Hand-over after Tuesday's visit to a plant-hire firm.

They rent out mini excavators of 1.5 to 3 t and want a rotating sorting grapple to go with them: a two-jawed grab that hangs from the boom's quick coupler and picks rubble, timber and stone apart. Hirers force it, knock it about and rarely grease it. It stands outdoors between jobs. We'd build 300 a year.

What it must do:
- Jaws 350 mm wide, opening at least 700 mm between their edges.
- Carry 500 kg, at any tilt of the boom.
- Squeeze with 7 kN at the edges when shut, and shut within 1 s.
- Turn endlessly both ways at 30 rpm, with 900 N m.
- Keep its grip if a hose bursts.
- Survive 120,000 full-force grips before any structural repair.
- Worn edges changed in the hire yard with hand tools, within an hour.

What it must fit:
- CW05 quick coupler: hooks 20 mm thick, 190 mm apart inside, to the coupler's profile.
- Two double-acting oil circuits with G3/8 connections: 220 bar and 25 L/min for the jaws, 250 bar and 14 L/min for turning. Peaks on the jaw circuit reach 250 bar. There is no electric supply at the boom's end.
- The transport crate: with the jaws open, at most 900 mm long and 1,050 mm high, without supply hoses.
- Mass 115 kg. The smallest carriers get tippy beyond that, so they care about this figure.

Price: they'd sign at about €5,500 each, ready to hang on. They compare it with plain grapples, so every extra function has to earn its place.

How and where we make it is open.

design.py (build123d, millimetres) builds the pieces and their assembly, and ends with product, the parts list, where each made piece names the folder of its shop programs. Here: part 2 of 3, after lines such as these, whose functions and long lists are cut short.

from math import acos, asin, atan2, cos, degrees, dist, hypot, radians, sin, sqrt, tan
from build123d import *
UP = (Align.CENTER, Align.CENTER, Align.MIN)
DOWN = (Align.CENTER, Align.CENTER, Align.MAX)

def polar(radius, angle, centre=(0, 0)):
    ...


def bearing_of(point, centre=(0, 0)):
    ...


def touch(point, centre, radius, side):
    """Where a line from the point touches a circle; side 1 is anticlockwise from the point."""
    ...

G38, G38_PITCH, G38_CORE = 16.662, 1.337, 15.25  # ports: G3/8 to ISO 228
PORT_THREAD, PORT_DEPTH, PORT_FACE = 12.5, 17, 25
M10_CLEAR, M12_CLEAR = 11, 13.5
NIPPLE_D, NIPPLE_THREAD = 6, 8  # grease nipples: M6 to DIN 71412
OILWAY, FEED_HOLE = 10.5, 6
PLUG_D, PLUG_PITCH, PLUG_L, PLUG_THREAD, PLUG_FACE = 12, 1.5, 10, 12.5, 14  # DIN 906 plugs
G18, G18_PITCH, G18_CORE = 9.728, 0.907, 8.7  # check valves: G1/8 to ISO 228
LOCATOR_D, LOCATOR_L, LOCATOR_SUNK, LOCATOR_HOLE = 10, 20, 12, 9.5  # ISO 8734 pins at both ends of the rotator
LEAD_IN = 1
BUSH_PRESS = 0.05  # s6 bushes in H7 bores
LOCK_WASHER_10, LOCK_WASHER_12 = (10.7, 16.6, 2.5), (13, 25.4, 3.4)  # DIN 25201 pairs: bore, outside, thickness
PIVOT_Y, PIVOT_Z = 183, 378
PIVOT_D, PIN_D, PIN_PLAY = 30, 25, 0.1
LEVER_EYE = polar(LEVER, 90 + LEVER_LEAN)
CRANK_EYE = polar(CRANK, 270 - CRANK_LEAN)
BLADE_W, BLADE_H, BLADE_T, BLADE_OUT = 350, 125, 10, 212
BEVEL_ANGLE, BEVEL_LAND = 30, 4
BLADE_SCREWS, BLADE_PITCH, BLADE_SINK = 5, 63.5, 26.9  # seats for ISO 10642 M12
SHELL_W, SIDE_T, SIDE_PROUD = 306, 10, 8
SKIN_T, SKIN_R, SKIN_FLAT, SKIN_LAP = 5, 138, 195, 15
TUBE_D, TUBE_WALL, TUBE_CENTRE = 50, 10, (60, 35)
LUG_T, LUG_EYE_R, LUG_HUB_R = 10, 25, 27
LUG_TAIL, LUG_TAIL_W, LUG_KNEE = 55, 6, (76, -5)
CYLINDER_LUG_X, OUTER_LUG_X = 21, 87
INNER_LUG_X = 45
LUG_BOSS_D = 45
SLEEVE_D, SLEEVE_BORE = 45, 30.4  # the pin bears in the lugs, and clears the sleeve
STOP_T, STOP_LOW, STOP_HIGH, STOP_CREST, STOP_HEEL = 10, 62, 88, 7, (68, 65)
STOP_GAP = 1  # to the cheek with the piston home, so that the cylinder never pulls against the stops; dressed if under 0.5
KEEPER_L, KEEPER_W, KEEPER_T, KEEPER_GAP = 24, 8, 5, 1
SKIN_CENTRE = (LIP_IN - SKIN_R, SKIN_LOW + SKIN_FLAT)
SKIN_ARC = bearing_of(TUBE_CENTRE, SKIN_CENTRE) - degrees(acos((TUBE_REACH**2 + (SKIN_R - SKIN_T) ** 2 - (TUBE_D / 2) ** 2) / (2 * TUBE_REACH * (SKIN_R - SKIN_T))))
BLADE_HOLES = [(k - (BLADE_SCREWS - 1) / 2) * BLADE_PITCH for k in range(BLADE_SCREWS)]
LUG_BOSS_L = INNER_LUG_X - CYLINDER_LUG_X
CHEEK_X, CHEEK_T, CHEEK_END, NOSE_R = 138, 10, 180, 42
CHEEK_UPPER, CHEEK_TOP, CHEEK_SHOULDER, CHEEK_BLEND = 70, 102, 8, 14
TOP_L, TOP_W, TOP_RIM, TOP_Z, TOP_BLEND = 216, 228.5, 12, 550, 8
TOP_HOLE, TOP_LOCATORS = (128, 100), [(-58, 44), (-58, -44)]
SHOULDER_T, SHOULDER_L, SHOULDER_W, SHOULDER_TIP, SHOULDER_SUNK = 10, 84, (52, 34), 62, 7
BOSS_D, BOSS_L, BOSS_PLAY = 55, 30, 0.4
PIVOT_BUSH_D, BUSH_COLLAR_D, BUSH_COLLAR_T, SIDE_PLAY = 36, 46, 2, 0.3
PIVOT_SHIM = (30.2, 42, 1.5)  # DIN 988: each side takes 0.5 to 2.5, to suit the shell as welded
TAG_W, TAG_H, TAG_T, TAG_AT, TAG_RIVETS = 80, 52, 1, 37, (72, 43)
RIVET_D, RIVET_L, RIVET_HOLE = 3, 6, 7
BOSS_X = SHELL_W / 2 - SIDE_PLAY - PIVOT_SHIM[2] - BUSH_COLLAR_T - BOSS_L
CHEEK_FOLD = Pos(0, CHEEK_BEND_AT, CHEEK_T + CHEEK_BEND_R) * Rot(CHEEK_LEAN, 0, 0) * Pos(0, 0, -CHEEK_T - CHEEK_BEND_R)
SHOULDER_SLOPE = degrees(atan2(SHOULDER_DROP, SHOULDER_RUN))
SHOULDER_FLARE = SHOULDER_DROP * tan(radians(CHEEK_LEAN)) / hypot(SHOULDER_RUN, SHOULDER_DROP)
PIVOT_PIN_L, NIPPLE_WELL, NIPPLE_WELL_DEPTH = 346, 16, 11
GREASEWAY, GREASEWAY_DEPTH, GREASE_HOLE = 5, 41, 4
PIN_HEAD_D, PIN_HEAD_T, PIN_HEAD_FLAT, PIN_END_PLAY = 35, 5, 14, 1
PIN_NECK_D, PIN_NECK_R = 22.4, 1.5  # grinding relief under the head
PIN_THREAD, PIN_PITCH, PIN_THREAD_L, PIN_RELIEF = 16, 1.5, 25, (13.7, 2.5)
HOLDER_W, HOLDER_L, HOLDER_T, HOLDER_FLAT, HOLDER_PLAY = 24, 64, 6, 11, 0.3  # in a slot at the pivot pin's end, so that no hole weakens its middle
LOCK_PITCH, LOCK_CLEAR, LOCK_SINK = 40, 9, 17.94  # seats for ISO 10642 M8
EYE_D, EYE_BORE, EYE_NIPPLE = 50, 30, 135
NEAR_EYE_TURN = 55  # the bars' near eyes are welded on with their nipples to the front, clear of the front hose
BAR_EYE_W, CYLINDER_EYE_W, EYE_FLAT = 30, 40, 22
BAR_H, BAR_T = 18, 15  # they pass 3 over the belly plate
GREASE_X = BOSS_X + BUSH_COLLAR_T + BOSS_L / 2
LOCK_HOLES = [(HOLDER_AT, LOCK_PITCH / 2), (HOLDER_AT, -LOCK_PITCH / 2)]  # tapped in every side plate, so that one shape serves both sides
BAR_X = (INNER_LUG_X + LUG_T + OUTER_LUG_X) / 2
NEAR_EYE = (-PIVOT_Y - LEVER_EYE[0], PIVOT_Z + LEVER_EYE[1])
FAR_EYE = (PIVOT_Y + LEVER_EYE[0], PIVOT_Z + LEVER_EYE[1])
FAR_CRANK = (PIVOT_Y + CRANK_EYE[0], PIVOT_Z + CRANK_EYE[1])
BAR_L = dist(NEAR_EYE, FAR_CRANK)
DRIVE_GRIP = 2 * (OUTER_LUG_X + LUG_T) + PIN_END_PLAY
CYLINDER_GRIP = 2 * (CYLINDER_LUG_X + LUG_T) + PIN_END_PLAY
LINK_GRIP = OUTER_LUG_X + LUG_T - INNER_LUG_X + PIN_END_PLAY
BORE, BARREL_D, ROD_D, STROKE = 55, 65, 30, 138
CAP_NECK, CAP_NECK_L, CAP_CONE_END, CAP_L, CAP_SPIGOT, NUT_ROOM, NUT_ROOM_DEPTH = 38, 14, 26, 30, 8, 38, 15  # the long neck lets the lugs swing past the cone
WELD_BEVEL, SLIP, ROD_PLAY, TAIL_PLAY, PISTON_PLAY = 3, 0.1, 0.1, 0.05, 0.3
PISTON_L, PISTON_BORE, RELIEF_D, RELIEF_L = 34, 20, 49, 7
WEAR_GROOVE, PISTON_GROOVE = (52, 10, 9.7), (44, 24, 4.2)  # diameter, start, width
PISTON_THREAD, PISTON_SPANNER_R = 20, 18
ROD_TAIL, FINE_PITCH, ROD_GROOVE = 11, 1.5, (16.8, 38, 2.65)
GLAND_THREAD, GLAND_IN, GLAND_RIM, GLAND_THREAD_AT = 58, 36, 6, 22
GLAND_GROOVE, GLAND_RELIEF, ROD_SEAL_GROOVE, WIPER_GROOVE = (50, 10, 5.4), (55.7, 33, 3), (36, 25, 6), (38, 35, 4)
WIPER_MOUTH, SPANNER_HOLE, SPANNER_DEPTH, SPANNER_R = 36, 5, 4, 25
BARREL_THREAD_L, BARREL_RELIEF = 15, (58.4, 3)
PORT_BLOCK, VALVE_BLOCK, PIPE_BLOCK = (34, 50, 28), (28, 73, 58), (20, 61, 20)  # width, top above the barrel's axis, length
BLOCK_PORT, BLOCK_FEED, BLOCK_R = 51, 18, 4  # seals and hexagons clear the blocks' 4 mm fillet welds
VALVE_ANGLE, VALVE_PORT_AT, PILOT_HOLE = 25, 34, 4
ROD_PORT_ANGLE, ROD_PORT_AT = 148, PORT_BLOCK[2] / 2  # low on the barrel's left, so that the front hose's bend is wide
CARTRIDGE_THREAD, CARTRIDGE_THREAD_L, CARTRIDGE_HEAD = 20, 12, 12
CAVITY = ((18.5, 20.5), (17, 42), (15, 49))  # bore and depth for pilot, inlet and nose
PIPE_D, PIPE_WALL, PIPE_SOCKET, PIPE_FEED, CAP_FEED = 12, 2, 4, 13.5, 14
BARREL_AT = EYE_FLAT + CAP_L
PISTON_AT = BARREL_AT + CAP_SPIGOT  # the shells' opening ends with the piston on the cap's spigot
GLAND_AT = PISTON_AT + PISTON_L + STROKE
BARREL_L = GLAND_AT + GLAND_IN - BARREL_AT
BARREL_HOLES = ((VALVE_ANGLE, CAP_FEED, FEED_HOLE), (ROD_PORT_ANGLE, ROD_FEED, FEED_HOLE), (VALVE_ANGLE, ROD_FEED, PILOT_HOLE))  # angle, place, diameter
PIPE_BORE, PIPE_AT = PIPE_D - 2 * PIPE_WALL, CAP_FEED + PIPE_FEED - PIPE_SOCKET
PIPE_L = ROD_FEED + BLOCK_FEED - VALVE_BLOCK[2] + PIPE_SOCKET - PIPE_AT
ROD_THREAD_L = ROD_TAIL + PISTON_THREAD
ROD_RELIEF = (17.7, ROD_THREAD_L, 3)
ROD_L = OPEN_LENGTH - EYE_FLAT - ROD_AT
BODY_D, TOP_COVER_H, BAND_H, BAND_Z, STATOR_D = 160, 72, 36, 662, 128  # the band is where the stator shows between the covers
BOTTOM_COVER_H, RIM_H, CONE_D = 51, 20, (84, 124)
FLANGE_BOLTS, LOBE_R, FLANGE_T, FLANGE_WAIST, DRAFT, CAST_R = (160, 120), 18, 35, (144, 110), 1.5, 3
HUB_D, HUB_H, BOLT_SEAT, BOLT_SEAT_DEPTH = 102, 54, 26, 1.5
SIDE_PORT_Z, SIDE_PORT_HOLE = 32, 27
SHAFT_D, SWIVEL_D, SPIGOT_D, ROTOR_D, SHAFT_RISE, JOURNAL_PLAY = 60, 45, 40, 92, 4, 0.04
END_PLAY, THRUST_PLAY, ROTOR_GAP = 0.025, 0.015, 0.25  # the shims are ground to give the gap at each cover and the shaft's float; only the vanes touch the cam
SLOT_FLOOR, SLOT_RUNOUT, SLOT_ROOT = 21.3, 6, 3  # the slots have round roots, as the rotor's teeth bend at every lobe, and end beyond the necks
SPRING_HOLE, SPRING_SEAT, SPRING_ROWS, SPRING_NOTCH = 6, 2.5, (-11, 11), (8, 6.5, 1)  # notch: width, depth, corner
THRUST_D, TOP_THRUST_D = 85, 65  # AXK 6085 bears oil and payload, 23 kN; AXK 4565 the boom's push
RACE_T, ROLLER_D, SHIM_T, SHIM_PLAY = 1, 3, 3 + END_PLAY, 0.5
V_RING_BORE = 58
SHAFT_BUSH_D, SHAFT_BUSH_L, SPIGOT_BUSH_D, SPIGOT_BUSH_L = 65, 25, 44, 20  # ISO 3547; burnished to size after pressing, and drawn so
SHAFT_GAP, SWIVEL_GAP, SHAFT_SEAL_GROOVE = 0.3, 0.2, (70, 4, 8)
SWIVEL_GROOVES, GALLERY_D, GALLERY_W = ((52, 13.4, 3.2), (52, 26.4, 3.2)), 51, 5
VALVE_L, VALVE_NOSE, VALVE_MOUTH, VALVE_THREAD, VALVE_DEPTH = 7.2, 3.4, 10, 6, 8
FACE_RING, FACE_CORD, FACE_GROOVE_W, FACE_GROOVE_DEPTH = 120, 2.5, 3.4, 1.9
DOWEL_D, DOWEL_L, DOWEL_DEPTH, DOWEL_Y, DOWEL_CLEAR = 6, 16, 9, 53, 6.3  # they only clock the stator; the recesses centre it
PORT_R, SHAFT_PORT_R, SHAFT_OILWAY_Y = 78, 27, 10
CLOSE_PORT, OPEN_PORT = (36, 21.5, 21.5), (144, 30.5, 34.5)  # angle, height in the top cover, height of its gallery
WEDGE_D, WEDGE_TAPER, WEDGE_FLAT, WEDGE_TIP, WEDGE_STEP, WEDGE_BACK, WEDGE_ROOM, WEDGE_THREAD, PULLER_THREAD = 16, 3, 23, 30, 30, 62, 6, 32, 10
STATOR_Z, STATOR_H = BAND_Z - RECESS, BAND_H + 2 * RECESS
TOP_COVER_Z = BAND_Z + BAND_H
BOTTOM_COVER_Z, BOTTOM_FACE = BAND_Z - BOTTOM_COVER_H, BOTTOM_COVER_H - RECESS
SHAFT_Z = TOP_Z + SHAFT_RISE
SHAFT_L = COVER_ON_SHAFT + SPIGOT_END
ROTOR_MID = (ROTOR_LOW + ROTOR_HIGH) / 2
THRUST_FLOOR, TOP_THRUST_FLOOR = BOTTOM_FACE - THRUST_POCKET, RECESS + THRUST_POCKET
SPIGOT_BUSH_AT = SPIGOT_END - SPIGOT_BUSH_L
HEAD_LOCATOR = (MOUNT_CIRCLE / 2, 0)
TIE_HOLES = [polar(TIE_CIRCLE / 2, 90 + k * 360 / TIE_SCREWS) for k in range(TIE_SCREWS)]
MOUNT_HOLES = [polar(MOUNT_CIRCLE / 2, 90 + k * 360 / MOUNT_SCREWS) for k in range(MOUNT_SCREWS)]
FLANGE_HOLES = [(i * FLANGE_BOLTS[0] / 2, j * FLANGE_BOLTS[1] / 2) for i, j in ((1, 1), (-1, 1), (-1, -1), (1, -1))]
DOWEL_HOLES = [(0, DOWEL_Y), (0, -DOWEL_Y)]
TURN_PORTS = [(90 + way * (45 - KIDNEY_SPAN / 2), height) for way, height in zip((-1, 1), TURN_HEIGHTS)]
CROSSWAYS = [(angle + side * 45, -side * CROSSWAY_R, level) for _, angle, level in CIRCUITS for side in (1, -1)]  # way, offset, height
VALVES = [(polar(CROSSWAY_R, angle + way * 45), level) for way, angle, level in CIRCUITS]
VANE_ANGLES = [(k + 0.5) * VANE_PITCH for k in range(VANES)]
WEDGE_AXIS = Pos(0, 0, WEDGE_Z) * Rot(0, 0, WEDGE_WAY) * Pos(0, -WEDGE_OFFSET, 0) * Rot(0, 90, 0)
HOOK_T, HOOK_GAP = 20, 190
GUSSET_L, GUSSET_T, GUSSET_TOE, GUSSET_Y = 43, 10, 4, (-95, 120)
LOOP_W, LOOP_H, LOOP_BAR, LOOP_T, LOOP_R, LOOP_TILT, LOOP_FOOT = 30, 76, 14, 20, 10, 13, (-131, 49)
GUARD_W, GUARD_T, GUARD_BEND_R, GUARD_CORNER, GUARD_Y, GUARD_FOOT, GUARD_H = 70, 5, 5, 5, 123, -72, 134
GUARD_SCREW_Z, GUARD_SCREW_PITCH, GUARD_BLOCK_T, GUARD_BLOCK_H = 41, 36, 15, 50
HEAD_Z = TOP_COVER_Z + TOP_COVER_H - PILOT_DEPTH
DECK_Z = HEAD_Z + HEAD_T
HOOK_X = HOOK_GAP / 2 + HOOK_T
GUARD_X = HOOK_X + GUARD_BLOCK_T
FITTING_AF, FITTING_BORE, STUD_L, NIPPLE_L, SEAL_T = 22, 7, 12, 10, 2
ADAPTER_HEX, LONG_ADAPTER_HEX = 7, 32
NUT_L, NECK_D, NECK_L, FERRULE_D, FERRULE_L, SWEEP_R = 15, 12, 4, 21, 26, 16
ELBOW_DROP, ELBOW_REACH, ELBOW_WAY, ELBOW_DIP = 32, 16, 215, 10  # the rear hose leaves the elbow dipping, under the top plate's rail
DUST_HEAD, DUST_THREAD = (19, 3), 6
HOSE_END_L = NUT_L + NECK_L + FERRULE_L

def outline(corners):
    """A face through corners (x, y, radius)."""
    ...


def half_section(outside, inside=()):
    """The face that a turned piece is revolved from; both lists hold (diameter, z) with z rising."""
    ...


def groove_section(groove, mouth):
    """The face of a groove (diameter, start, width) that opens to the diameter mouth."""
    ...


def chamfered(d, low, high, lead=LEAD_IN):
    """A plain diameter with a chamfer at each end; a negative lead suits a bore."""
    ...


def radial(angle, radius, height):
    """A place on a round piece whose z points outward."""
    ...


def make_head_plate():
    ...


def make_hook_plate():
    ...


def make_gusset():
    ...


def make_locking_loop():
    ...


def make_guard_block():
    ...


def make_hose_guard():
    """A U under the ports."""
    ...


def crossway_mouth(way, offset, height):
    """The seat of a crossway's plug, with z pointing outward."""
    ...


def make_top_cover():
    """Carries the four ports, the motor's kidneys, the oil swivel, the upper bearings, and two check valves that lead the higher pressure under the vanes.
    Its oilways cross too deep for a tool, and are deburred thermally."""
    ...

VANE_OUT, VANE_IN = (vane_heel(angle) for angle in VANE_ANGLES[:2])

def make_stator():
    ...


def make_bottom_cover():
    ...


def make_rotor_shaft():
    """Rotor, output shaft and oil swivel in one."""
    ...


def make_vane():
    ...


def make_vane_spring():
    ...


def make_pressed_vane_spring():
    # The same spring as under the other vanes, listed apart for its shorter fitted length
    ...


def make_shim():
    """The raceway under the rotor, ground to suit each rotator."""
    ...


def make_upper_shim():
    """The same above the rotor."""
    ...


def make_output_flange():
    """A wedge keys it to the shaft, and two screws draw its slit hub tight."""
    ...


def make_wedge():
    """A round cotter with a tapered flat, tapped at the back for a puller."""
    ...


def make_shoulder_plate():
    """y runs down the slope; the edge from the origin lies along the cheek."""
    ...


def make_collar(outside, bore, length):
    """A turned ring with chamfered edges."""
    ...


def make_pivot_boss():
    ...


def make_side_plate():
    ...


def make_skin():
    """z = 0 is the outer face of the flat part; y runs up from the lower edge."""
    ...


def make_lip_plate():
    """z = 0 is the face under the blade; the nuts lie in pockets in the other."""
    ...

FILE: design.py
def make_blade():
    """z = 0 is the outer face; the edge at y = 0 is bevelled on the inside."""
    with BuildPart() as part:
        with BuildSketch():
            RectangleRounded(BLADE_W, BLADE_H, 2, align=(Align.CENTER, Align.MIN))
        extrude(amount=BLADE_T)
        extrude(Plane.YZ * outline([(0, BEVEL_LAND, 0), ((BLADE_T - BEVEL_LAND) / tan(radians(BEVEL_ANGLE)), BLADE_T, 0), (0, BLADE_T, 0)]), BLADE_W, both=True, mode=Mode.SUBTRACT)
        with Locations([Pos(x, BLADE_H / 2) * Rot(180, 0, 0) for x in BLADE_HOLES]):
            CounterSinkHole(M12_CLEAR / 2, BLADE_SINK / 2, BLADE_T, 90)
    return part.part


def make_cross_tube():
    return make_ring(TUBE_D - 2 * TUBE_WALL, TUBE_D, SHELL_W)


def make_lug(eye, over_the_top):
    """A rib that wraps round the cross tube and runs out on the skin, with a hole for the pivot pin and one for a lever pin."""
    skin_r = SKIN_R - SKIN_T
    tail, tail_in = polar(skin_r, LUG_TAIL, SKIN_CENTRE), polar(skin_r - LUG_TAIL_W, LUG_TAIL, SKIN_CENTRE)
    skin_end, on_tube = polar(skin_r, SKIN_ARC + 2, SKIN_CENTRE), polar(TUBE_D / 2 - 1, 110, TUBE_CENTRE)
    flank = bearing_of(eye) + (1 if over_the_top else -1) * degrees(acos((LUG_HUB_R - LUG_EYE_R) / hypot(*eye)))
    on_eye, on_hub = polar(LUG_EYE_R, flank, eye), polar(LUG_HUB_R, flank)
    if over_the_top:
        corners = [on_tube, touch(on_tube, eye, LUG_EYE_R, 1), on_eye, on_hub, touch(LUG_KNEE, (0, 0), LUG_HUB_R, -1), LUG_KNEE]
    else:
        corners = [on_tube, touch(on_tube, (0, 0), LUG_HUB_R, 1), on_hub, on_eye, touch(tail_in, eye, LUG_EYE_R, -1)]
    with BuildPart() as part:
        with BuildSketch():
            with BuildLine():
                Polyline(skin_end, *corners, tail_in, tail)
                RadiusArc(tail, skin_end, -skin_r)
            make_face()
            Circle(LUG_HUB_R)
            with Locations(eye):
                Circle(LUG_EYE_R)
                Circle(PIN_D / 2, mode=Mode.SUBTRACT)
            Circle(PIVOT_D / 2, mode=Mode.SUBTRACT)
            with Locations(TUBE_CENTRE):
                Circle(TUBE_D / 2 + 0.2, mode=Mode.SUBTRACT)
        extrude(amount=LUG_T)
    return part.part


def make_drive_lug():
    return make_lug(LEVER_EYE, True)


def make_link_lug():
    return make_lug(CRANK_EYE, False)


def make_lug_boss():
    return make_collar(LUG_BOSS_D, PIN_D, LUG_BOSS_L)


def make_pin_sleeve():
    """Ties a shell's middle lugs together round the pivot pin."""
    return make_collar(SLEEVE_D, SLEEVE_BORE, 2 * CYLINDER_LUG_X)


def make_stop():
    """Stands on the cross tube and meets the cheek's end when the open shell is forced further."""
    face = CHEEK_END - PIVOT_Y + STOP_GAP
    with BuildPart() as part:
        with BuildSketch():
            add(outline([(face, STOP_LOW, 0), polar(TUBE_D / 2, 175, TUBE_CENTRE) + (0,), (*TUBE_CENTRE, 0), (*STOP_HEEL, 3), (face + STOP_CREST, STOP_HIGH, 5), (face, STOP_HIGH, 2)]))
            with Locations(TUBE_CENTRE):
                Circle(TUBE_D / 2, mode=Mode.SUBTRACT)
        extrude(amount=STOP_T, dir=(0, 0, 1))
    return part.part


def make_keeper():
    """Lies against the flat of a pin's head."""
    with BuildPart() as part:
        with BuildSketch():
            RectangleRounded(KEEPER_W, KEEPER_L, 1)
        extrude(amount=KEEPER_T)
    return part.part


# ======== Pins and timing bars

PIVOT_PIN_OUTSIDE = chamfered(PIVOT_D - PIN_PLAY, -PIVOT_PIN_L / 2, PIVOT_PIN_L / 2, 1.5)


def make_pivot_pin():
    with BuildPart() as part:
        revolve(half_section(PIVOT_PIN_OUTSIDE), Axis.Z)
        for end in (Rot(0, 0, 0), Rot(0, 180, 0)):
            with Locations(end * Pos(0, 0, PIVOT_PIN_L / 2)):
                CounterBoreHole(GREASEWAY / 2, NIPPLE_WELL / 2, NIPPLE_WELL_DEPTH, GREASEWAY_DEPTH)
                Cylinder(NIPPLE_D / 2, NIPPLE_WELL_DEPTH + NIPPLE_THREAD, align=DOWN, mode=Mode.SUBTRACT)
            with Locations(end * radial(270, 0, GREASE_X)):
                Cylinder(GREASE_HOLE / 2, PIVOT_D, align=UP, mode=Mode.SUBTRACT)
        with Locations((HOLDER_FLAT, 0, SHELL_W / 2 + SIDE_T - HOLDER_PLAY)):
            Box(PIVOT_D, PIVOT_D, HOLDER_T + 2 * HOLDER_PLAY, align=(Align.MIN, Align.CENTER, Align.MIN), mode=Mode.SUBTRACT)
    return part.part

def make_pin_holder():
    """Screwed to the side plate, it keeps the pivot pin from sliding and from turning in the shell."""
    with BuildPart() as part:
        with BuildSketch():
            RectangleRounded(HOLDER_W, HOLDER_L, 3)
        extrude(amount=HOLDER_T)
        with Locations((0, LOCK_PITCH / 2, HOLDER_T), (0, -LOCK_PITCH / 2, HOLDER_T)):
            CounterSinkHole(LOCK_CLEAR / 2, LOCK_SINK / 2, HOLDER_T, 90)
    return part.part


def pin_outside(grip):
    """A headed pin from z = 0 under its head, with a threaded end."""
    d, end = PIN_D - PIN_PLAY, grip + PIN_THREAD_L
    return [(PIN_HEAD_D - 2, -PIN_HEAD_T), (PIN_HEAD_D, 1 - PIN_HEAD_T), (PIN_HEAD_D, 0), (d, 0), (d, grip - LEAD_IN), (d - 2 * LEAD_IN, grip),
            (PIN_THREAD, grip), (PIN_THREAD, end - 1.2), (PIN_THREAD - 2.4, end)]


def make_pin(grip):
    with BuildPart() as part:
        revolve(half_section(pin_outside(grip)), Axis.Z)
        revolve(groove_section((PIN_RELIEF[0], grip, PIN_RELIEF[1]), PIN_THREAD + 1), Axis.Z, mode=Mode.SUBTRACT)
        with Locations((0, 0, PIN_NECK_R)):
            Torus(PIN_NECK_D / 2 + PIN_NECK_R, PIN_NECK_R - 0.01, mode=Mode.SUBTRACT)
        with Locations((PIN_HEAD_FLAT, 0, 0)):
            Box(PIN_HEAD_D, PIN_HEAD_D, PIN_HEAD_T, align=(Align.MIN, Align.CENTER, Align.MAX), mode=Mode.SUBTRACT)
    return part.part


def make_drive_pin():
    return make_pin(DRIVE_GRIP)


def make_cylinder_pin():
    return make_pin(CYLINDER_GRIP)


def make_link_pin():
    return make_pin(LINK_GRIP)


def make_eye(width):
    """The bar or rod lies toward +x; the grease nipple leans away from it."""
    with BuildPart() as part:
        add(make_collar(EYE_D, EYE_BORE, width))
        with Locations(radial(EYE_NIPPLE, 0, width / 2)):
            Cylinder(NIPPLE_D / 2, EYE_D, align=UP, mode=Mode.SUBTRACT)
    return part.part


def make_bar_eye():
    return make_eye(BAR_EYE_W)


def make_timing_bar():
    with BuildPart() as part:
        with BuildSketch():
            Rectangle(BAR_L, BAR_H)
            with GridLocations(BAR_L, 0, 2, 1):
                Circle(EYE_D / 2, mode=Mode.SUBTRACT)
        extrude(amount=BAR_T)
    return part.part


# ======== Cylinder

CAP_OUTSIDE = [(CAP_NECK - 2, 0), (CAP_NECK, 1), (CAP_NECK, CAP_NECK_L), (BARREL_D, CAP_CONE_END), (BARREL_D, CAP_L - WELD_BEVEL), (BARREL_D - 2 * WELD_BEVEL, CAP_L),
               (BORE - SLIP, CAP_L), (BORE - SLIP, CAP_L + CAP_SPIGOT - LEAD_IN), (BORE - SLIP - 2 * LEAD_IN, CAP_L + CAP_SPIGOT)]
NUT_ROOM_FLOOR = CAP_L + CAP_SPIGOT - NUT_ROOM_DEPTH
BARREL_OUTSIDE = [(BARREL_D - 2 * WELD_BEVEL, 0), (BARREL_D, WELD_BEVEL), (BARREL_D, BARREL_L)]
BARREL_THREAD_AT = BARREL_L - BARREL_THREAD_L
BARREL_RELIEF_GROOVE = (BARREL_RELIEF[0], BARREL_THREAD_AT - BARREL_RELIEF[1], BARREL_RELIEF[1])
BARREL_LEAD = [(BORE, BARREL_RELIEF_GROOVE[1] - 1.5), (BORE + 1.5, BARREL_RELIEF_GROOVE[1])]
PISTON_OUTSIDE = [(RELIEF_D, 0), (RELIEF_D, RELIEF_L), *chamfered(BORE - PISTON_PLAY, RELIEF_L, PISTON_L, 0.5)]
PISTON_INSIDE = chamfered(PISTON_BORE, 0, PISTON_L, -LEAD_IN)
ROD_SHOULDER = ROD_TAIL + PISTON_L
ROD_OUTSIDE = [(PISTON_BORE - 2, 0), (PISTON_BORE, 1), (PISTON_BORE, ROD_THREAD_L + 1), (PISTON_BORE - TAIL_PLAY, ROD_THREAD_L + 2), (PISTON_BORE - TAIL_PLAY, ROD_SHOULDER),
               (ROD_D - 2, ROD_SHOULDER), (ROD_D - ROD_PLAY, ROD_SHOULDER + 2), (ROD_D - ROD_PLAY, ROD_L - 4), (ROD_D - 8, ROD_L)]
GLAND_L = GLAND_IN + GLAND_RIM
GLAND_OUTSIDE = [(RELIEF_D, 0), (RELIEF_D, RELIEF_L), (BORE - SLIP - 1, RELIEF_L), (BORE - SLIP, RELIEF_L + 0.5), (BORE - SLIP, GLAND_THREAD_AT), (GLAND_THREAD - 2, GLAND_THREAD_AT),
                 (GLAND_THREAD, GLAND_THREAD_AT + 1), (GLAND_THREAD, GLAND_IN), (BARREL_D, GLAND_IN), (BARREL_D, GLAND_L - 1), (BARREL_D - 2, GLAND_L)]
GLAND_INSIDE = [(ROD_D + 2 * LEAD_IN, 0), (ROD_D, LEAD_IN), (ROD_D, WIPER_GROOVE[1]), (WIPER_MOUTH, WIPER_GROOVE[1]), (WIPER_MOUTH, GLAND_L)]


def make_cylinder_eye():
    with BuildPart() as part:
        add(make_eye(CYLINDER_EYE_W))
        with Locations(radial(0, EYE_FLAT, CYLINDER_EYE_W / 2)):
            Box(EYE_D, EYE_D, EYE_D, align=UP, mode=Mode.SUBTRACT)
    return part.part


def make_cap():
    with BuildPart() as part:
        revolve(half_section(CAP_OUTSIDE), Axis.Z)
        with Locations((0, 0, NUT_ROOM_FLOOR)):
            Cylinder(NUT_ROOM / 2, NUT_ROOM_DEPTH, align=UP, mode=Mode.SUBTRACT)
    return part.part


def make_barrel():
    inside = [(BORE, 0), *BARREL_LEAD, (GLAND_THREAD, BARREL_RELIEF_GROOVE[1]), (GLAND_THREAD, BARREL_L)]
    with BuildPart() as part:
        revolve(half_section(BARREL_OUTSIDE, inside), Axis.Z)
        revolve(groove_section(BARREL_RELIEF_GROOVE, BORE), Axis.Z, mode=Mode.SUBTRACT)
        for angle, z, d in BARREL_HOLES:
            with Locations(radial(angle, 0, z)):
                Cylinder(d / 2, BARREL_D, align=UP, mode=Mode.SUBTRACT)
    return part.part


def block_face(width, top):
    """A block's section about the barrel's axis."""
    with BuildSketch() as sketch:
        add(outline([(-width / 2, 0, 0), (width / 2, 0, 0), (width / 2, top, BLOCK_R), (-width / 2, top, BLOCK_R)]))
        Circle(BARREL_D / 2, mode=Mode.SUBTRACT)
    return sketch.sketch


def make_block(size, feed, feed_d):
    """Sits on the barrel with its front at z = 0, and is drilled from the saddle so far behind it."""
    width, top, length = size
    with BuildPart() as part:
        extrude(block_face(width, top), length, dir=(0, 0, -1))
        with Locations(radial(90, 0, -feed)):
            Cylinder(feed_d / 2, BLOCK_PORT, align=UP, mode=Mode.SUBTRACT)
    return part.part


PORT_BLOCK_FACE = radial(90, PORT_BLOCK[1], -ROD_PORT_AT)


def make_port_block():
    """The port of the rod side, straight over the barrel's feed hole."""
    width, top, length = PORT_BLOCK
    with BuildPart() as part:
        extrude(block_face(width, top), length, dir=(0, 0, -1))
        with Locations(PORT_BLOCK_FACE):
            CounterBoreHole(G38_CORE / 2, G38 / 2, PORT_THREAD, top)
    return part.part


VALVE_PORT = radial(90, VALVE_BLOCK[1], -VALVE_PORT_AT)


def make_valve_block():
    """Holds the load valve. Oil enters on top and leaves at the back for the cap side; the rod side's pressure comes through the saddle to let it return."""
    length = VALVE_BLOCK[2]
    with BuildPart() as part:
        add(make_block(VALVE_BLOCK, BLOCK_FEED, PILOT_HOLE))
        with Locations((0, BLOCK_PORT)):
            for d, depth in ((CARTRIDGE_THREAD, CARTRIDGE_THREAD_L + 1.5 * FINE_PITCH), *CAVITY, (PIPE_BORE, length)):
                Hole(d / 2, depth)
        with Locations((0, BLOCK_PORT, -length)):
            Cylinder((PIPE_D + SLIP) / 2, PIPE_SOCKET, align=UP, mode=Mode.SUBTRACT)
        with Locations(VALVE_PORT):
            CounterBoreHole(G38_CORE / 2, G38 / 2, PORT_THREAD, VALVE_BLOCK[1] - BLOCK_PORT)
    return part.part


def make_pipe_block():
    """Leads the feed pipe into the cap side."""
    with BuildPart() as part:
        add(make_block(PIPE_BLOCK, PIPE_FEED, FEED_HOLE))
        with Locations((0, BLOCK_PORT)):
            CounterBoreHole(PIPE_BORE / 2, (PIPE_D + SLIP) / 2, PIPE_SOCKET, PIPE_FEED + FEED_HOLE / 2)
    return part.part


def make_feed_pipe():
    return make_ring(PIPE_BORE, PIPE_D, PIPE_L)


def make_rod():
    with BuildPart() as part:
        revolve(half_section(ROD_OUTSIDE), Axis.Z)
        for groove in (ROD_RELIEF, ROD_GROOVE):
            revolve(groove_section(groove, PISTON_BORE + 1), Axis.Z, mode=Mode.SUBTRACT)
    return part.part


def make_piston():
    """Screwed onto the rod against its shoulder, and locked by a thin nut."""
    with BuildPart() as part:
        revolve(half_section(PISTON_OUTSIDE, PISTON_INSIDE), Axis.Z)
        for groove in (WEAR_GROOVE, PISTON_GROOVE):
            revolve(groove_section(groove, BORE), Axis.Z, mode=Mode.SUBTRACT)
        with Locations((PISTON_SPANNER_R, 0), (-PISTON_SPANNER_R, 0)):
            Cylinder(SPANNER_HOLE / 2, SPANNER_DEPTH, align=UP, mode=Mode.SUBTRACT)
    return part.part


def make_gland():
    with BuildPart() as part:
        revolve(half_section(GLAND_OUTSIDE, GLAND_INSIDE), Axis.Z)
        for groove, mouth in ((GLAND_GROOVE, BORE), (GLAND_RELIEF, GLAND_THREAD + 1), (ROD_SEAL_GROOVE, ROD_D - 1), (WIPER_GROOVE, ROD_D - 1)):
            revolve(groove_section(groove, mouth), Axis.Z, mode=Mode.SUBTRACT)
        with Locations((SPANNER_R, 0, GLAND_L), (-SPANNER_R, 0, GLAND_L)):
            Hole(SPANNER_HOLE / 2, SPANNER_DEPTH)
    return part.part


# ======== Bought parts

def make_ring(bore, outside, width):
    with BuildPart() as part:
        Cylinder(outside / 2, width, align=UP)
        Cylinder(bore / 2, width, align=UP, mode=Mode.SUBTRACT)
    return part.part


def make_split_ring(bore, outside, width, gap):
    """Slit, so that it snaps into its groove."""
    with BuildPart() as part:
        add(make_ring(bore, outside, width))
        Box(outside, gap, width, align=(Align.MIN, Align.CENTER, Align.MIN), mode=Mode.SUBTRACT)
    return part.part


def make_wiper():
    """Snaps into its groove; the lip stands in the gland's open mouth."""
    with BuildPart() as part:
        revolve(half_section([(WIPER_GROOVE[0], 0), (WIPER_GROOVE[0], 3.6), (WIPER_MOUTH - 0.5, 3.6), (ROD_D + 1, 7)], [(ROD_D + 0.5, 0), (ROD_D + 0.5, 3), (ROD_D - 1, 6), (ROD_D - 1, 7)]), Axis.Z)
    return part.part


def make_o_ring(bore, cord):
    with BuildPart() as part:
        Torus((bore + cord) / 2, cord / 2)
    return part.part


def hexagon(across_flats, z=0):
    with BuildSketch(Plane.XY.offset(z)) as sketch:
        RegularPolygon(across_flats / 2, 6, major_radius=False)
    return sketch.sketch


def make_hex_head(across_flats, height):
    corner, lead = across_flats / cos(radians(30)) + 0.02, across_flats * 0.062
    with BuildPart() as part:
        extrude(hexagon(across_flats), height)
        revolve(half_section([(across_flats - 0.02, 0), (corner, lead), (corner, height - lead), (across_flats - 0.02, height)]), Axis.Z, mode=Mode.INTERSECT)
    return part.part


def make_socket_screw(section, key, key_depth):
    """A screw revolved from its section, with a hexagon socket in its top."""
    with BuildPart() as part:
        revolve(half_section(section), Axis.Z)
        extrude(hexagon(key, section[-1][1]), -key_depth, mode=Mode.SUBTRACT)
    return part.part


def make_cap_screw(length):
    """ISO 4762 M10."""
    return make_socket_screw([(8.8, -length), (10, 0.6 - length), (10, 0), (16, 0), (16, 9), (14.2, 10)], 8, 5.5)


def make_flange_bolt():
    """ISO 4017 M12 x 50."""
    with BuildPart() as part:
        add(make_hex_head(18, 7.5))
        revolve(half_section([(10.8, -50), (12, -49.4), (12, 0)]), Axis.Z)
    return part.part


def make_nut(d, across_flats, height):
    with BuildPart() as part:
        add(make_hex_head(across_flats, height))
        Cylinder(d / 2, height, align=UP, mode=Mode.SUBTRACT)
    return part.part


def make_lock_nut(d, across_flats, hex_height, height):
    """A nut with a locking collar."""
    with BuildPart() as part:
        add(make_nut(d, across_flats, hex_height))
        revolve(half_section([(0.94 * across_flats, hex_height), (0.8 * across_flats, height)], [(d, hex_height), (d, height)]), Axis.Z)
    return part.part


def make_check_valve():
    """Screwed in nose first; oil passes from the nose to the face at z = 0."""
    with BuildPart() as part:
        revolve(half_section([(G18_CORE - 0.1, -VALVE_L), (G18_CORE - 0.1, VALVE_NOSE - VALVE_L), (G18, VALVE_NOSE - VALVE_L), (G18, 0)]), Axis.Z)
        with PolarLocations(3.2, 4):
            Hole(0.8, 2)
    return part.part


def make_grease_nipple():
    with BuildPart() as part:
        revolve(half_section([(NIPPLE_D, -5.5), (NIPPLE_D, 3), (4.5, 3), (4.5, 5.5), (6.5, 7), (6.5, 8.5), (4, 10)], [(2, -5.5), (2, 8), (0, 8), (0, 10)]), Axis.Z)
        extrude(hexagon(7), 3)
    return part.part


def make_rivet():
    with BuildPart() as part:
        revolve(half_section([(RIVET_D - 1, -RIVET_L), (RIVET_D, 0.5 - RIVET_L), (RIVET_D, 0), (5.2, 0), (4.6, 1), (3.2, 1.8), (1, 2.1)]), Axis.Z)
    return part.part


def make_eye_bush(width):
    """Bronze, with a grease groove and its feed hole."""
    with BuildPart() as part:
        revolve(half_section(chamfered(EYE_BORE + BUSH_PRESS, 0, width, 0.5), chamfered(PIN_D, 0, width, -0.5)), Axis.Z)
        revolve(groove_section((PIN_D + 1.6, width / 2 - 2, 4), PIN_D - 1), Axis.Z, mode=Mode.SUBTRACT)
        with Locations(radial(EYE_NIPPLE, 0, width / 2)):
            Cylinder(GREASE_HOLE / 2 - 0.5, EYE_BORE, align=UP, mode=Mode.SUBTRACT)
    return part.part


def make_pivot_bush():
    """Bronze, flanged, with a grease groove."""
    d, length = PIVOT_BUSH_D + BUSH_PRESS, BOSS_L + BUSH_COLLAR_T
    with BuildPart() as part:
        revolve(half_section([(d - 1, 0), (d, 0.5), (d, BOSS_L), (BUSH_COLLAR_D, BOSS_L), (BUSH_COLLAR_D, length)], chamfered(PIVOT_D, 0, length, -0.5)), Axis.Z)
        revolve(groove_section((PIVOT_D + 1.6, GREASE_X - BOSS_X - 2, 4), PIVOT_D - 1), Axis.Z, mode=Mode.SUBTRACT)
    return part.part


def make_thrust_race(bore, outside):
    """The thin washer of a needle thrust bearing."""
    return make_ring(bore + SHIM_PLAY, outside, RACE_T)


def make_thrust_rollers(bore, outside):
    return make_ring(bore, outside - SHIM_PLAY, ROLLER_D)


def make_load_valve():
    """A pilot-operated check cartridge; z = 0 is under its head. Its poppet and seals aren't drawn"""
    (core, _), (middle, step), (nose, end) = CAVITY
    with BuildPart() as part:
        add(make_hex_head(FITTING_AF, CARTRIDGE_HEAD))
        revolve(half_section([(nose - 1, 1 - end), (nose - SLIP, 2 - end), (nose - SLIP, -step), (nose - 2, -step), (nose - 2, 16 - step), (middle - SLIP, 16 - step),
                              (middle - SLIP, -BLOCK_FEED - 3), (core - 3, -BLOCK_FEED - 3), (core - 3, -CARTRIDGE_THREAD_L), (CARTRIDGE_THREAD, -CARTRIDGE_THREAD_L), (CARTRIDGE_THREAD, 0)]), Axis.Z)
        with Locations((0, 0, -end)):
            Cylinder(PIPE_BORE / 2, end - VALVE_PORT_AT + FEED_HOLE, align=UP, mode=Mode.SUBTRACT)
        with Locations([radial(angle, 0, -VALVE_PORT_AT) for angle in (0, 90)]):
            Cylinder(FEED_HOLE / 2, core, mode=Mode.SUBTRACT)
    return part.part


def make_dowel(d, length):
    with BuildPart() as part:
        revolve(half_section(chamfered(d, 0, length, d / 10)), Axis.Z)
    return part.part


def make_v_ring():
    with BuildPart() as part:
        height = BOTTOM_COVER_Z - TOP_Z - HUB_H
        revolve(half_section([(SHAFT_D + 8, 0), (SHAFT_D + 8, 3.5), (SHAFT_D + 4, 4), (SHAFT_D + 11, height - 1), (SHAFT_D + 10, height)], [(V_RING_BORE, 0), (V_RING_BORE, 4.5), (SHAFT_D + 8, height)]), Axis.Z)
    return part.part


def make_adapter(hex_length):
    """z = 0 bears on the bonded seal; the stud points to -z."""
    with BuildPart() as part:
        add(make_hex_head(FITTING_AF, hex_length))
        revolve(half_section(chamfered(G38, -STUD_L, hex_length + NIPPLE_L)), Axis.Z)
        Cylinder(FITTING_BORE / 2, 4 * LONG_ADAPTER_HEX, mode=Mode.SUBTRACT)
    return part.part


ELBOW_OUTLET = radial(0, ELBOW_REACH, ELBOW_DROP - SEAL_T)


def make_elbow_adapter():
    """An adjustable stud elbow; its nipple points to +x."""
    centre = ELBOW_DROP - SEAL_T
    with BuildPart() as part:
        add(make_hex_head(FITTING_AF, ADAPTER_HEX))
        revolve(half_section(chamfered(G38, -STUD_L, centre - 7)), Axis.Z)
        with Locations((0, 0, centre)):
            Box(19, 19, 19)
        with Locations(radial(0, 0, centre)):
            Cylinder(G38 / 2, ELBOW_REACH + NIPPLE_L, align=UP)
            Cylinder(FITTING_BORE / 2, ELBOW_REACH + NIPPLE_L, align=UP, mode=Mode.SUBTRACT)
        with Locations((0, 0, centre + 4)):
            Cylinder(FITTING_BORE / 2 + 0.5, centre + 4 + STUD_L, align=DOWN, mode=Mode.SUBTRACT)
    return part.part


NUT_GAP = 1
FERRULE = [(FERRULE_D - 3, 0), (FERRULE_D, 1.5), (FERRULE_D, 4), (FERRULE_D - 1, 5), (FERRULE_D - 1, FERRULE_L - 4), (FERRULE_D, FERRULE_L - 3), (FERRULE_D, FERRULE_L)]
SWEEP_END = Pos(SWEEP_R, 0, NUT_L + NECK_L + SWEEP_R) * Rot(0, 90, 0)


def make_swivel_nut():
    with BuildPart() as part:
        add(make_hex_head(FITTING_AF, NUT_L))
        Cylinder(NECK_D / 2, NUT_L + NECK_L, align=UP)
        Cylinder(G38 / 2, NIPPLE_L - NUT_GAP, align=UP, mode=Mode.SUBTRACT)
        Cylinder(FITTING_BORE / 2, NUT_L + NECK_L, align=UP, mode=Mode.SUBTRACT)
    return part.part


def make_hose_end():
    """A swivel nut at z = 0 and a crimped ferrule."""
    with BuildPart() as part:
        add(make_swivel_nut())
        revolve(Pos(0, 0, NUT_L + NECK_L) * half_section(FERRULE, [(FITTING_BORE, 0), (FITTING_BORE, FERRULE_L)]), Axis.Z)
    return part.part


def make_dust_plug():
    """Screwed into a swivel nut for transport; its head lies below z = 0."""
    with BuildPart() as part:
        revolve(half_section([(DUST_HEAD[0] - 2, -DUST_HEAD[1]), (DUST_HEAD[0], 1 - DUST_HEAD[1]), (DUST_HEAD[0], 0), (G38, 0), (G38, DUST_THREAD)]), Axis.Z)
        with Locations((0, 0, DUST_THREAD)):
            Hole(NECK_D / 2, DUST_THREAD)
    return part.part


def make_swept_hose_end():
    """The same, turned 90 degrees toward +x."""
    with BuildPart() as part:
        add(make_swivel_nut())
        revolve(part.faces().sort_by(Axis.Z)[-1], Axis((SWEEP_R, 0, NUT_L + NECK_L), (0, 1, 0)), 90)
        revolve(SWEEP_END * half_section(FERRULE, [(FITTING_BORE, 0), (FITTING_BORE, FERRULE_L)]), SWEEP_END.z_axis)
    return part.part


# ======== Places

HALF_TURN, FLIP = Rot(0, 0, 180), Rot(180, 0, 0)
UPRIGHT = Plane.YZ.location
FAR = Pos(0, PIVOT_Y, PIVOT_Z) * UPRIGHT
NEAR = HALF_TURN * FAR
SHELLS = (NEAR, FAR)
FACING_IN = Plane(origin=(0, 0, 0), x_dir=(0, 0, 1), z_dir=(-1, 0, 0)).location
LEFT_CHEEK = Pos(-CHEEK_X, 0, PIVOT_Z) * UPRIGHT
TAG = LEFT_CHEEK * CHEEK_FOLD * Pos(0, TAG_AT, -TAG_T)
CYLINDER = Pos(0, *FAR_EYE) * Plane.XZ.location
BARS = [Pos(x, *NEAR_EYE) * UPRIGHT * Rot(0, 0, bearing_of(FAR_CRANK, NEAR_EYE)) for x in (-BAR_X, BAR_X)]
BAR_EYES = [bar * end * Pos(0, 0, -BAR_EYE_W / 2) for bar in BARS for end in (Rot(0, 0, NEAR_EYE_TURN), Pos(BAR_L, 0) * Rot(0, 180, 0))]
CYLINDER_EYES = [turn * Pos(0, *NEAR_EYE) * UPRIGHT * Pos(0, 0, -CYLINDER_EYE_W / 2) for turn in (HALF_TURN, Pos())]
BOSSES = [shell * side * Pos(0, 0, BOSS_X) for shell in SHELLS for side in (Pos(), FLIP)]
BARREL = CYLINDER * Pos(0, 0, BARREL_AT)
AT_PIPE_BLOCK, AT_PORT_BLOCK, AT_VALVE_BLOCK = (BARREL * Rot(0, 0, angle - 90) * Pos(0, 0, z + feed) for (angle, z, _), feed in zip(BARREL_HOLES, (PIPE_FEED, ROD_PORT_AT, BLOCK_FEED)))
SHAFT = Pos(0, 0, SHAFT_Z)
TOP_COVER = Pos(0, 0, TOP_COVER_Z)
BOTTOM_COVER = Pos(0, 0, BOTTOM_COVER_Z)
VANE_HEELS = [VANE_OUT if abs(cos(radians(angle))) > abs(sin(radians(angle))) else VANE_IN for angle in VANE_ANGLES]
GUARD_SCREWS = [turn * Pos(GUARD_X + GUARD_T, side * GUARD_Y + k * GUARD_SCREW_PITCH / 2, DECK_Z + GUARD_SCREW_Z) * UPRIGHT for turn, side in ((HALF_TURN, -1), (Pos(), 1)) for k in (-1, 1)]


def across(shell, x, thickness):
    """The places of two plates of a shell, x to each side of its middle."""
    return [shell * Pos(0, 0, x), shell * Pos(0, 0, -x - thickness)]


def pin_place(shell, eye, x, way):
    """A pin whose head lies at x across the shell, with its flat toward the pivot."""
    return shell * Pos(*eye, x) * Rot(0, 0, bearing_of(eye) + 180) * (Pos() if way > 0 else FLIP)


def shoulder_place(side, end):
    corner = (LEFT_CHEEK * CHEEK_FOLD * Pos(CHEEK_TOP, CHEEK_UPPER, CHEEK_T)).position
    down = (TOP_L / 2 - CHEEK_TOP) * cos(radians(SHOULDER_SLOPE)) + (corner.Z - TOP_Z + TOP_RIM) * sin(radians(SHOULDER_SLOPE))
    place = Pos(0, corner.Y, corner.Z) * Rot(-SHOULDER_SLOPE, 0, 0) * Pos(side * (down * SHOULDER_FLARE - corner.X), down, SHOULDER_T / 2 - SHOULDER_SUNK)
    return Rot(0, 0, end) * place * Rot(0, 0 if side > 0 else 180, 0)


PINS = [(pin_place(NEAR, LEVER_EYE, OUTER_LUG_X + LUG_T, -1), DRIVE_GRIP), (pin_place(FAR, LEVER_EYE, CYLINDER_LUG_X + LUG_T, -1), CYLINDER_GRIP),
        (pin_place(FAR, CRANK_EYE, INNER_LUG_X, 1), LINK_GRIP), (pin_place(FAR, CRANK_EYE, -INNER_LUG_X, -1), LINK_GRIP)]

# Ports: four on the top cover, two on the cylinder, two on the shaft.
COVER_PORTS = [TOP_COVER * radial(angle, PORT_R, height) for angle, height, *_ in (CLOSE_PORT, *TURN_PORTS, OPEN_PORT)]
ROD_PORT, CAP_PORT = AT_PORT_BLOCK * PORT_BLOCK_FACE * HALF_TURN, AT_VALVE_BLOCK * VALVE_PORT
SIDE_PORT = Pos(0, 0, TOP_Z) * radial(270, SHAFT_PORT_R, SIDE_PORT_Z)
END_PORT = SHAFT * Pos(0, SHAFT_OILWAY_Y) * Rot(0, 0, ELBOW_WAY) * FLIP
ON_SEAL = Pos(0, 0, SEAL_T)
ON_ADAPTER, ON_ELBOW = ON_SEAL * Pos(0, 0, ADAPTER_HEX + NUT_GAP), ON_SEAL * ELBOW_OUTLET * Pos(0, 0, NUT_GAP)
SWEPT_ENDS = [COVER_PORTS[0] * ON_ADAPTER * Rot(0, 0, 25), COVER_PORTS[3] * ON_ADAPTER * Rot(0, 0, -95), END_PORT * ON_ELBOW * Rot(0, 0, 90 + ELBOW_DIP)]
HOSE_ENDS = [*[port * ON_ADAPTER for port in COVER_PORTS[1:3]], ROD_PORT * ON_ELBOW, CAP_PORT * ON_ELBOW, SIDE_PORT * ON_SEAL * Pos(0, 0, LONG_ADAPTER_HEX + NUT_GAP)]

# ======== Hoses

SUPPLY_HOSE_D, REAR_HOSE_D, FRONT_HOSE_D = 17, 15, 14
# The four supply hoses, coiled round the rotator for transport: close, turn left, turn right, open.
COILS = [
    [(21, 115, 659), (-32, 95, 684), (-78, 57, 693), (-94, 0, 681), (-73, -53, 662), (-29, -88, 641), (24, -107, 615), (80, -115, 589), (131, -109, 556), (169, -76, 530),
     (164, -18, 538), (136, 36, 559), (102, 81, 582), (63, 120, 608)],
    [(90, 186, 692), (112, 143, 634), (113, 72, 599), (128, 0, 567), (153, -64, 523), (132, -125, 539), (58, -130, 570), (-16, -113, 599), (-84, -73, 624),
     (-121, -6, 639), (-93, 65, 641), (-23, 96, 635), (55, 84, 629), (127, 51, 625)],
    [(-29, 221, 733), (19, 217, 685), (8, 149, 663), (-48, 93, 664), (-99, 36, 657), (-100, -39, 649), (-53, -98, 631), (14, -135, 602), (85, -151, 566),
     (156, -132, 531), (189, -60, 522), (169, 16, 545), (129, 80, 573), (84, 141, 598)],
    [(4, 191, 721), (74, 206, 678), (120, 158, 626), (129, 78, 591), (150, -5, 563), (166, -94, 551), (102, -137, 578), (21, -124, 621), (-56, -93, 652),
     (-109, -27, 669), (-101, 59, 673), (-40, 116, 652), (47, 117, 638), (132, 113, 634)],
]
# The front hose is a compact DN 6 to ISO 11237 R19 (SAE 100R19-4), of a tight-bend make: 280 bar, least bend radius 40 inside. No stiffer hose, not even a plain R19, may take its place.
FRONT_REACH, WRAP_PITCH, WRAP_T = 290, 12, 2
WRAPPED_HOSE_D = FRONT_HOSE_D + 2 * WRAP_T
# The rear hose is a compact DN 8 to ISO 11237 R19 (SAE 100R19-5): 280 bar, least bend radius 55. No stiffer hose may take its place.
REAR_BEND = 89  # it lies as a level U between the cheeks, and rolls with the barrel


def ferrule_mouth(place):
    """Where a hose leaves its ferrule, and which way."""
    return place.position, Plane(place).z_dir

def laid(start, points):
    """Points of a hose after its start, each with the way of the circle through its neighbours."""
    spots = [start, *map(Vector, points)]
    ways = [((b - a) / (b - a).length ** 2 + (c - b) / (c - b).length ** 2).normalized() for a, b, c in zip(spots, spots[1:], spots[2:])]
    last = (spots[-1] - spots[-2]).normalized()
    return list(zip(spots[1:], [*ways, last * 2 * last.dot(ways[-1]) - ways[-1]]))


STRAIGHT_MOUTHS = [ferrule_mouth(place * Pos(0, 0, HOSE_END_L)) for place in HOSE_ENDS]
SWEPT_MOUTHS = [ferrule_mouth(place * SWEEP_END * Pos(0, 0, FERRULE_L)) for place in SWEPT_ENDS]
SUPPLY_HOSES = [[mouth, *laid(mouth[0], coil)] for mouth, coil in zip((SWEPT_MOUTHS[0], *STRAIGHT_MOUTHS[:2], SWEPT_MOUTHS[1]), COILS)]
FRONT_START, FRONT_END = STRAIGHT_MOUTHS[4][0], STRAIGHT_MOUTHS[2][0]
FRONT_SPAN = FRONT_START - FRONT_END
FRONT_BEND, FRONT_LEAN = hypot(FRONT_SPAN.X, FRONT_SPAN.Z) / 2, degrees(atan2(FRONT_SPAN.X, FRONT_SPAN.Z))
FRONT_STRAIGHT = FRONT_REACH - FRONT_BEND + FRONT_START.Y


def on_front_hose(along):
    """A place on the front hose, so far from its upper ferrule, with z along the hose."""
    bent = degrees(max(along - FRONT_STRAIGHT, 0) / FRONT_BEND)
    return Pos(FRONT_START) * Rot(0, FRONT_LEAN, 0) * Pos(0, -min(along, FRONT_STRAIGHT), -FRONT_BEND) * Rot(bent, 0, 0) * Pos(0, 0, FRONT_BEND) * Rot(90, 0, 0)


FRONT_LOOP = [ferrule_mouth(on_front_hose(FRONT_STRAIGHT + radians(angle) * FRONT_BEND)) for angle in range(0, 181, 45)]
WRAP_QUARTERS = int(4 * (FRONT_STRAIGHT + radians(180) * FRONT_BEND) / WRAP_PITCH)
WRAP_EDGE = laid(FRONT_START, [(on_front_hose(k * WRAP_PITCH / 4) * Pos(*polar((WRAPPED_HOSE_D - WRAP_T / 2) / 2, 90 * k))).position for k in range(WRAP_QUARTERS)])[1:]
REAR_START, REAR_END = SWEPT_MOUTHS[2][0], STRAIGHT_MOUTHS[3][0]
REAR_CENTRE = polar(REAR_BEND, ELBOW_WAY - 180, tuple(REAR_START))
REAR_LOOP = [(*polar(REAR_BEND, angle, REAR_CENTRE), REAR_START.Z - drop) for angle, drop in ((180, 8), (90, 16), (0, REAR_START.Z - REAR_END.Z))]
FREE_ENDS = [Plane(origin=hose[-1][0] + hose[-1][1] * HOSE_END_L, z_dir=-hose[-1][1]).location for hose in SUPPLY_HOSES]

if __name__ == "__main__":
    hook, gusset, loop, guard_block = make_hook_plate(), make_gusset(), make_locking_loop(), make_guard_block()
    vane, spring, pressed_spring = make_vane(), make_vane_spring(), make_pressed_vane_spring()
    shoulder, boss, side_plate, skin, lip, blade = make_shoulder_plate(), make_pivot_boss(), make_side_plate(), make_skin(), make_lip_plate(), make_blade()
    tube, drive_lug, link_lug, lug_boss, sleeve, stop, keeper = make_cross_tube(), make_drive_lug(), make_link_lug(), make_lug_boss(), make_pin_sleeve(), make_stop(), make_keeper()
    pivot_pin, link_pin, bar, bar_eye, cylinder_eye = make_pivot_pin(), make_link_pin(), make_timing_bar(), make_bar_eye(), make_cylinder_eye()
    head_screw, guard_screw, tie_screw, flange_bolt = make_cap_screw(30), make_cap_screw(20), make_cap_screw(70), make_flange_bolt()
    lock_screw, pin_holder = make_socket_screw([(6.4, -16), (8, -15.2), (8, -4.96), (17.92, 0)], 5, 3), make_pin_holder()
    clamp_screw = make_socket_screw([(10.8, -50), (12, -49.4), (12, 0), (18, 0), (18, 10.8), (15.8, 12)], 10, 6.6)
    blade_screw = make_socket_screw([(9.6, -30), (12, -28.8), (12, -7.44), (26.88, 0)], 8, 4.3)
    wedge_screw = make_socket_screw([(18.8, -20), (20, -19.4), (20, 0)], 10, 7.8)
    plug = make_socket_screw([(PLUG_D - 1, -PLUG_L), (PLUG_D, 0.5 - PLUG_L), (PLUG_D, 0)], 6, 5)
    blade_nut, pin_nut, piston_nut = make_lock_nut(12, 18, 9, 12), make_lock_nut(16, 24, 14.8, 19.6), make_nut(20, 30, 10)
    washer_10, washer_12, washer_16, check_valve = make_ring(*LOCK_WASHER_10), make_ring(*LOCK_WASHER_12), make_ring(17, 30, 3), make_check_valve()
    dowel, locator, pivot_shim = make_dowel(DOWEL_D, DOWEL_L), make_dowel(LOCATOR_D, LOCATOR_L), make_ring(*PIVOT_SHIM)
    nipple, rivet, pivot_bush, bar_bush, cylinder_bush = make_grease_nipple(), make_rivet(), make_pivot_bush(), make_eye_bush(BAR_EYE_W), make_eye_bush(CYLINDER_EYE_W)
    face_ring, swivel_seal = make_o_ring(FACE_RING, FACE_CORD), make_ring(SWIVEL_D - 1, SWIVEL_GROOVES[0][0], 3)
    bonded_seal, adapter, elbow, hose_end, swept_end = make_ring(17.3, 23.8, SEAL_T), make_adapter(ADAPTER_HEX), make_elbow_adapter(), make_hose_end(), make_swept_hose_end()
    dust_plug, ring_rise = make_dust_plug(), FACE_GROOVE_DEPTH - FACE_CORD / 2
    spring_seats = [(heel, SHAFT * radial(angle, SLOT_FLOOR - SPRING_SEAT, ROTOR_MID + row)) for angle, heel in zip(VANE_ANGLES, VANE_HEELS) for row in SPRING_ROWS]
    blade_holes = [shell * Pos(BLADE_OUT, BLADE_H / 2 - PIVOT_Z, x) * Rot(0, 90, 0) for shell in SHELLS for x in BLADE_HOLES]
    head_seats, lock_seats = [Pos(x, y, DECK_Z) for x, y in MOUNT_HOLES], [shell * Pos(x, y, SHELL_W / 2 + SIDE_T + HOLDER_T) for shell in SHELLS for x, y in LOCK_HOLES]
    on_washer = Pos(0, 0, LOCK_WASHER_10[2])
    bolt_seats = [Pos(x, y, TOP_Z + FLANGE_T - BOLT_SEAT_DEPTH) for x, y in FLANGE_HOLES]
    plug_seats = [*[TOP_COVER * crossway_mouth(*crossway) for crossway in CROSSWAYS], SHAFT * Pos(0, SHAFT_OILWAY_Y, SHAFT_L), SHAFT * Pos(0, -SHAFT_OILWAY_Y) * FLIP]
    locator_seats = [TOP_COVER * Pos(*HEAD_LOCATOR, TOP_COVER_H), *[Pos(x, y, TOP_Z) for x, y in TOP_LOCATORS]]
    lower_thrust, upper_thrust = BOTTOM_COVER * Pos(0, 0, THRUST_FLOOR), TOP_COVER * Pos(0, 0, TOP_THRUST_FLOOR) * FLIP
    on_race, on_rollers = Pos(0, 0, RACE_T), Pos(0, 0, RACE_T + ROLLER_D)
    nipple_seats = [*[shell * end * Pos(0, 0, PIVOT_PIN_L / 2 - NIPPLE_WELL_DEPTH) for shell in SHELLS for end in (Pos(), FLIP)],
                    *[eye * radial(EYE_NIPPLE, EYE_D / 2, BAR_EYE_W / 2) for eye in BAR_EYES], *[eye * radial(EYE_NIPPLE, EYE_D / 2, CYLINDER_EYE_W / 2) for eye in CYLINDER_EYES]]
    piston, gland = CYLINDER * Pos(0, 0, PISTON_AT), CYLINDER * Pos(0, 0, GLAND_AT)

    assembly = Compound(children=[
        Pos(0, 0, HEAD_Z) * make_head_plate(),  # Head plate-1
        *[place * hook for place in across(Pos(0, 0, DECK_Z) * UPRIGHT, HOOK_GAP / 2, HOOK_T)],  # Hook plate
        *[Pos(side * HOOK_GAP / 2, y, DECK_Z) * Rot(90, 90 + side * 90, 0) * Pos(0, 0, -GUSSET_T / 2) * gusset for side in (1, -1) for y in GUSSET_Y],  # Gusset
        *[Pos(side * HOOK_X, LOOP_FOOT[0], DECK_Z + LOOP_FOOT[1]) * Rot(90 + LOOP_TILT, 0, 0) * Pos(0, 0, -LOOP_T / 2) * Rot(0, 90 - side * 90, 0) * Pos(0, 0, -LOOP_T / 2) * loop for side in (1, -1)],  # Locking loop
        *[place * guard_block for place in across(Pos(0, GUARD_Y, DECK_Z + GUARD_SCREW_Z) * UPRIGHT, HOOK_X, GUARD_BLOCK_T)],  # Guard block
        Pos(0, GUARD_Y, DECK_Z + GUARD_FOOT) * make_hose_guard(),  # Hose guard-1
        *[place * on_washer * guard_screw for place in GUARD_SCREWS],  # Guard screw
        *[seat * on_washer * head_screw for seat in head_seats],  # Head screw
        *[seat * washer_10 for seat in (*head_seats, *GUARD_SCREWS)],  # Washer M10
        TOP_COVER * make_top_cover(),  # Top cover-1
        Pos(0, 0, STATOR_Z) * make_stator(),  # Stator-1
        BOTTOM_COVER * make_bottom_cover(),  # Bottom cover-1
        *[Pos(x, y, BAND_Z - RIM_H) * FLIP * tie_screw for x, y in TIE_HOLES],  # Tie screw
        *[Pos(x, y, z - DOWEL_L / 2) * dowel for z in (STATOR_Z, STATOR_Z + STATOR_H) for x, y in DOWEL_HOLES],  # Dowel
        *[seat * Pos(0, 0, -LOCATOR_SUNK) * locator for seat in locator_seats],  # Locating pin
        *[Pos(0, 0, z) * face_ring for z in (STATOR_Z - ring_rise, STATOR_Z + STATOR_H + ring_rise)],  # Cover O-ring
        *[TOP_COVER * Pos(*place, TOP_THRUST_FLOOR + VALVE_DEPTH - VALVE_L) * FLIP * check_valve for place, _ in VALVES],  # Check valve
        *[TOP_COVER * Pos(0, 0, groove[1] + 0.1) * swivel_seal for groove in SWIVEL_GROOVES],  # Swivel seal
        BOTTOM_COVER * Pos(0, 0, SHAFT_SEAL_GROOVE[1] + 0.5) * make_ring(SHAFT_D - 1.5, SHAFT_SEAL_GROOVE[0], 7),  # Shaft seal-1
        BOTTOM_COVER * Pos(0, 0, THRUST_FLOOR - SHAFT_BUSH_L) * make_ring(SHAFT_D, SHAFT_BUSH_D + BUSH_PRESS, SHAFT_BUSH_L),  # Shaft bush-1
        TOP_COVER * Pos(0, 0, SPIGOT_BUSH_AT) * make_ring(SPIGOT_D, SPIGOT_BUSH_D + BUSH_PRESS, SPIGOT_BUSH_L),  # Spigot bush-1
        lower_thrust * make_thrust_race(SHAFT_D, THRUST_D),  # Thrust bearing race-1
        lower_thrust * on_race * make_thrust_rollers(SHAFT_D, THRUST_D),  # Thrust bearing rollers-1
        lower_thrust * on_rollers * make_shim(),  # Shim-1
        upper_thrust * make_thrust_race(SWIVEL_D, TOP_THRUST_D),  # Upper thrust race-1
        upper_thrust * Pos(0, 0, THRUST_PLAY) * on_race * make_thrust_rollers(SWIVEL_D, TOP_THRUST_D),  # Upper thrust rollers-1
        upper_thrust * Pos(0, 0, THRUST_PLAY) * on_rollers * make_upper_shim(),  # Upper shim-1
        SHAFT * make_rotor_shaft(),  # Rotor shaft-1
        *[SHAFT * Rot(0, 0, angle) * Pos(heel, 0, ROTOR_MID) * vane for angle, heel in zip(VANE_ANGLES, VANE_HEELS)],  # Vane
        *[seat * spring for heel, seat in spring_seats if heel == VANE_OUT],  # Vane spring
        *[seat * pressed_spring for heel, seat in spring_seats if heel == VANE_IN],  # Pressed vane spring
        *[seat * plug for seat in plug_seats],  # Plug
        Pos(0, 0, TOP_Z + HUB_H) * make_v_ring(),  # V-ring-1
        Pos(0, 0, TOP_Z) * make_output_flange(),  # Output flange-1
        Pos(0, 0, TOP_Z) * WEDGE_AXIS * make_wedge(),  # Wedge-1
        Pos(0, 0, TOP_Z) * WEDGE_AXIS * Pos(0, 0, WEDGE_BACK + 20) * wedge_screw,  # Wedge screw-1
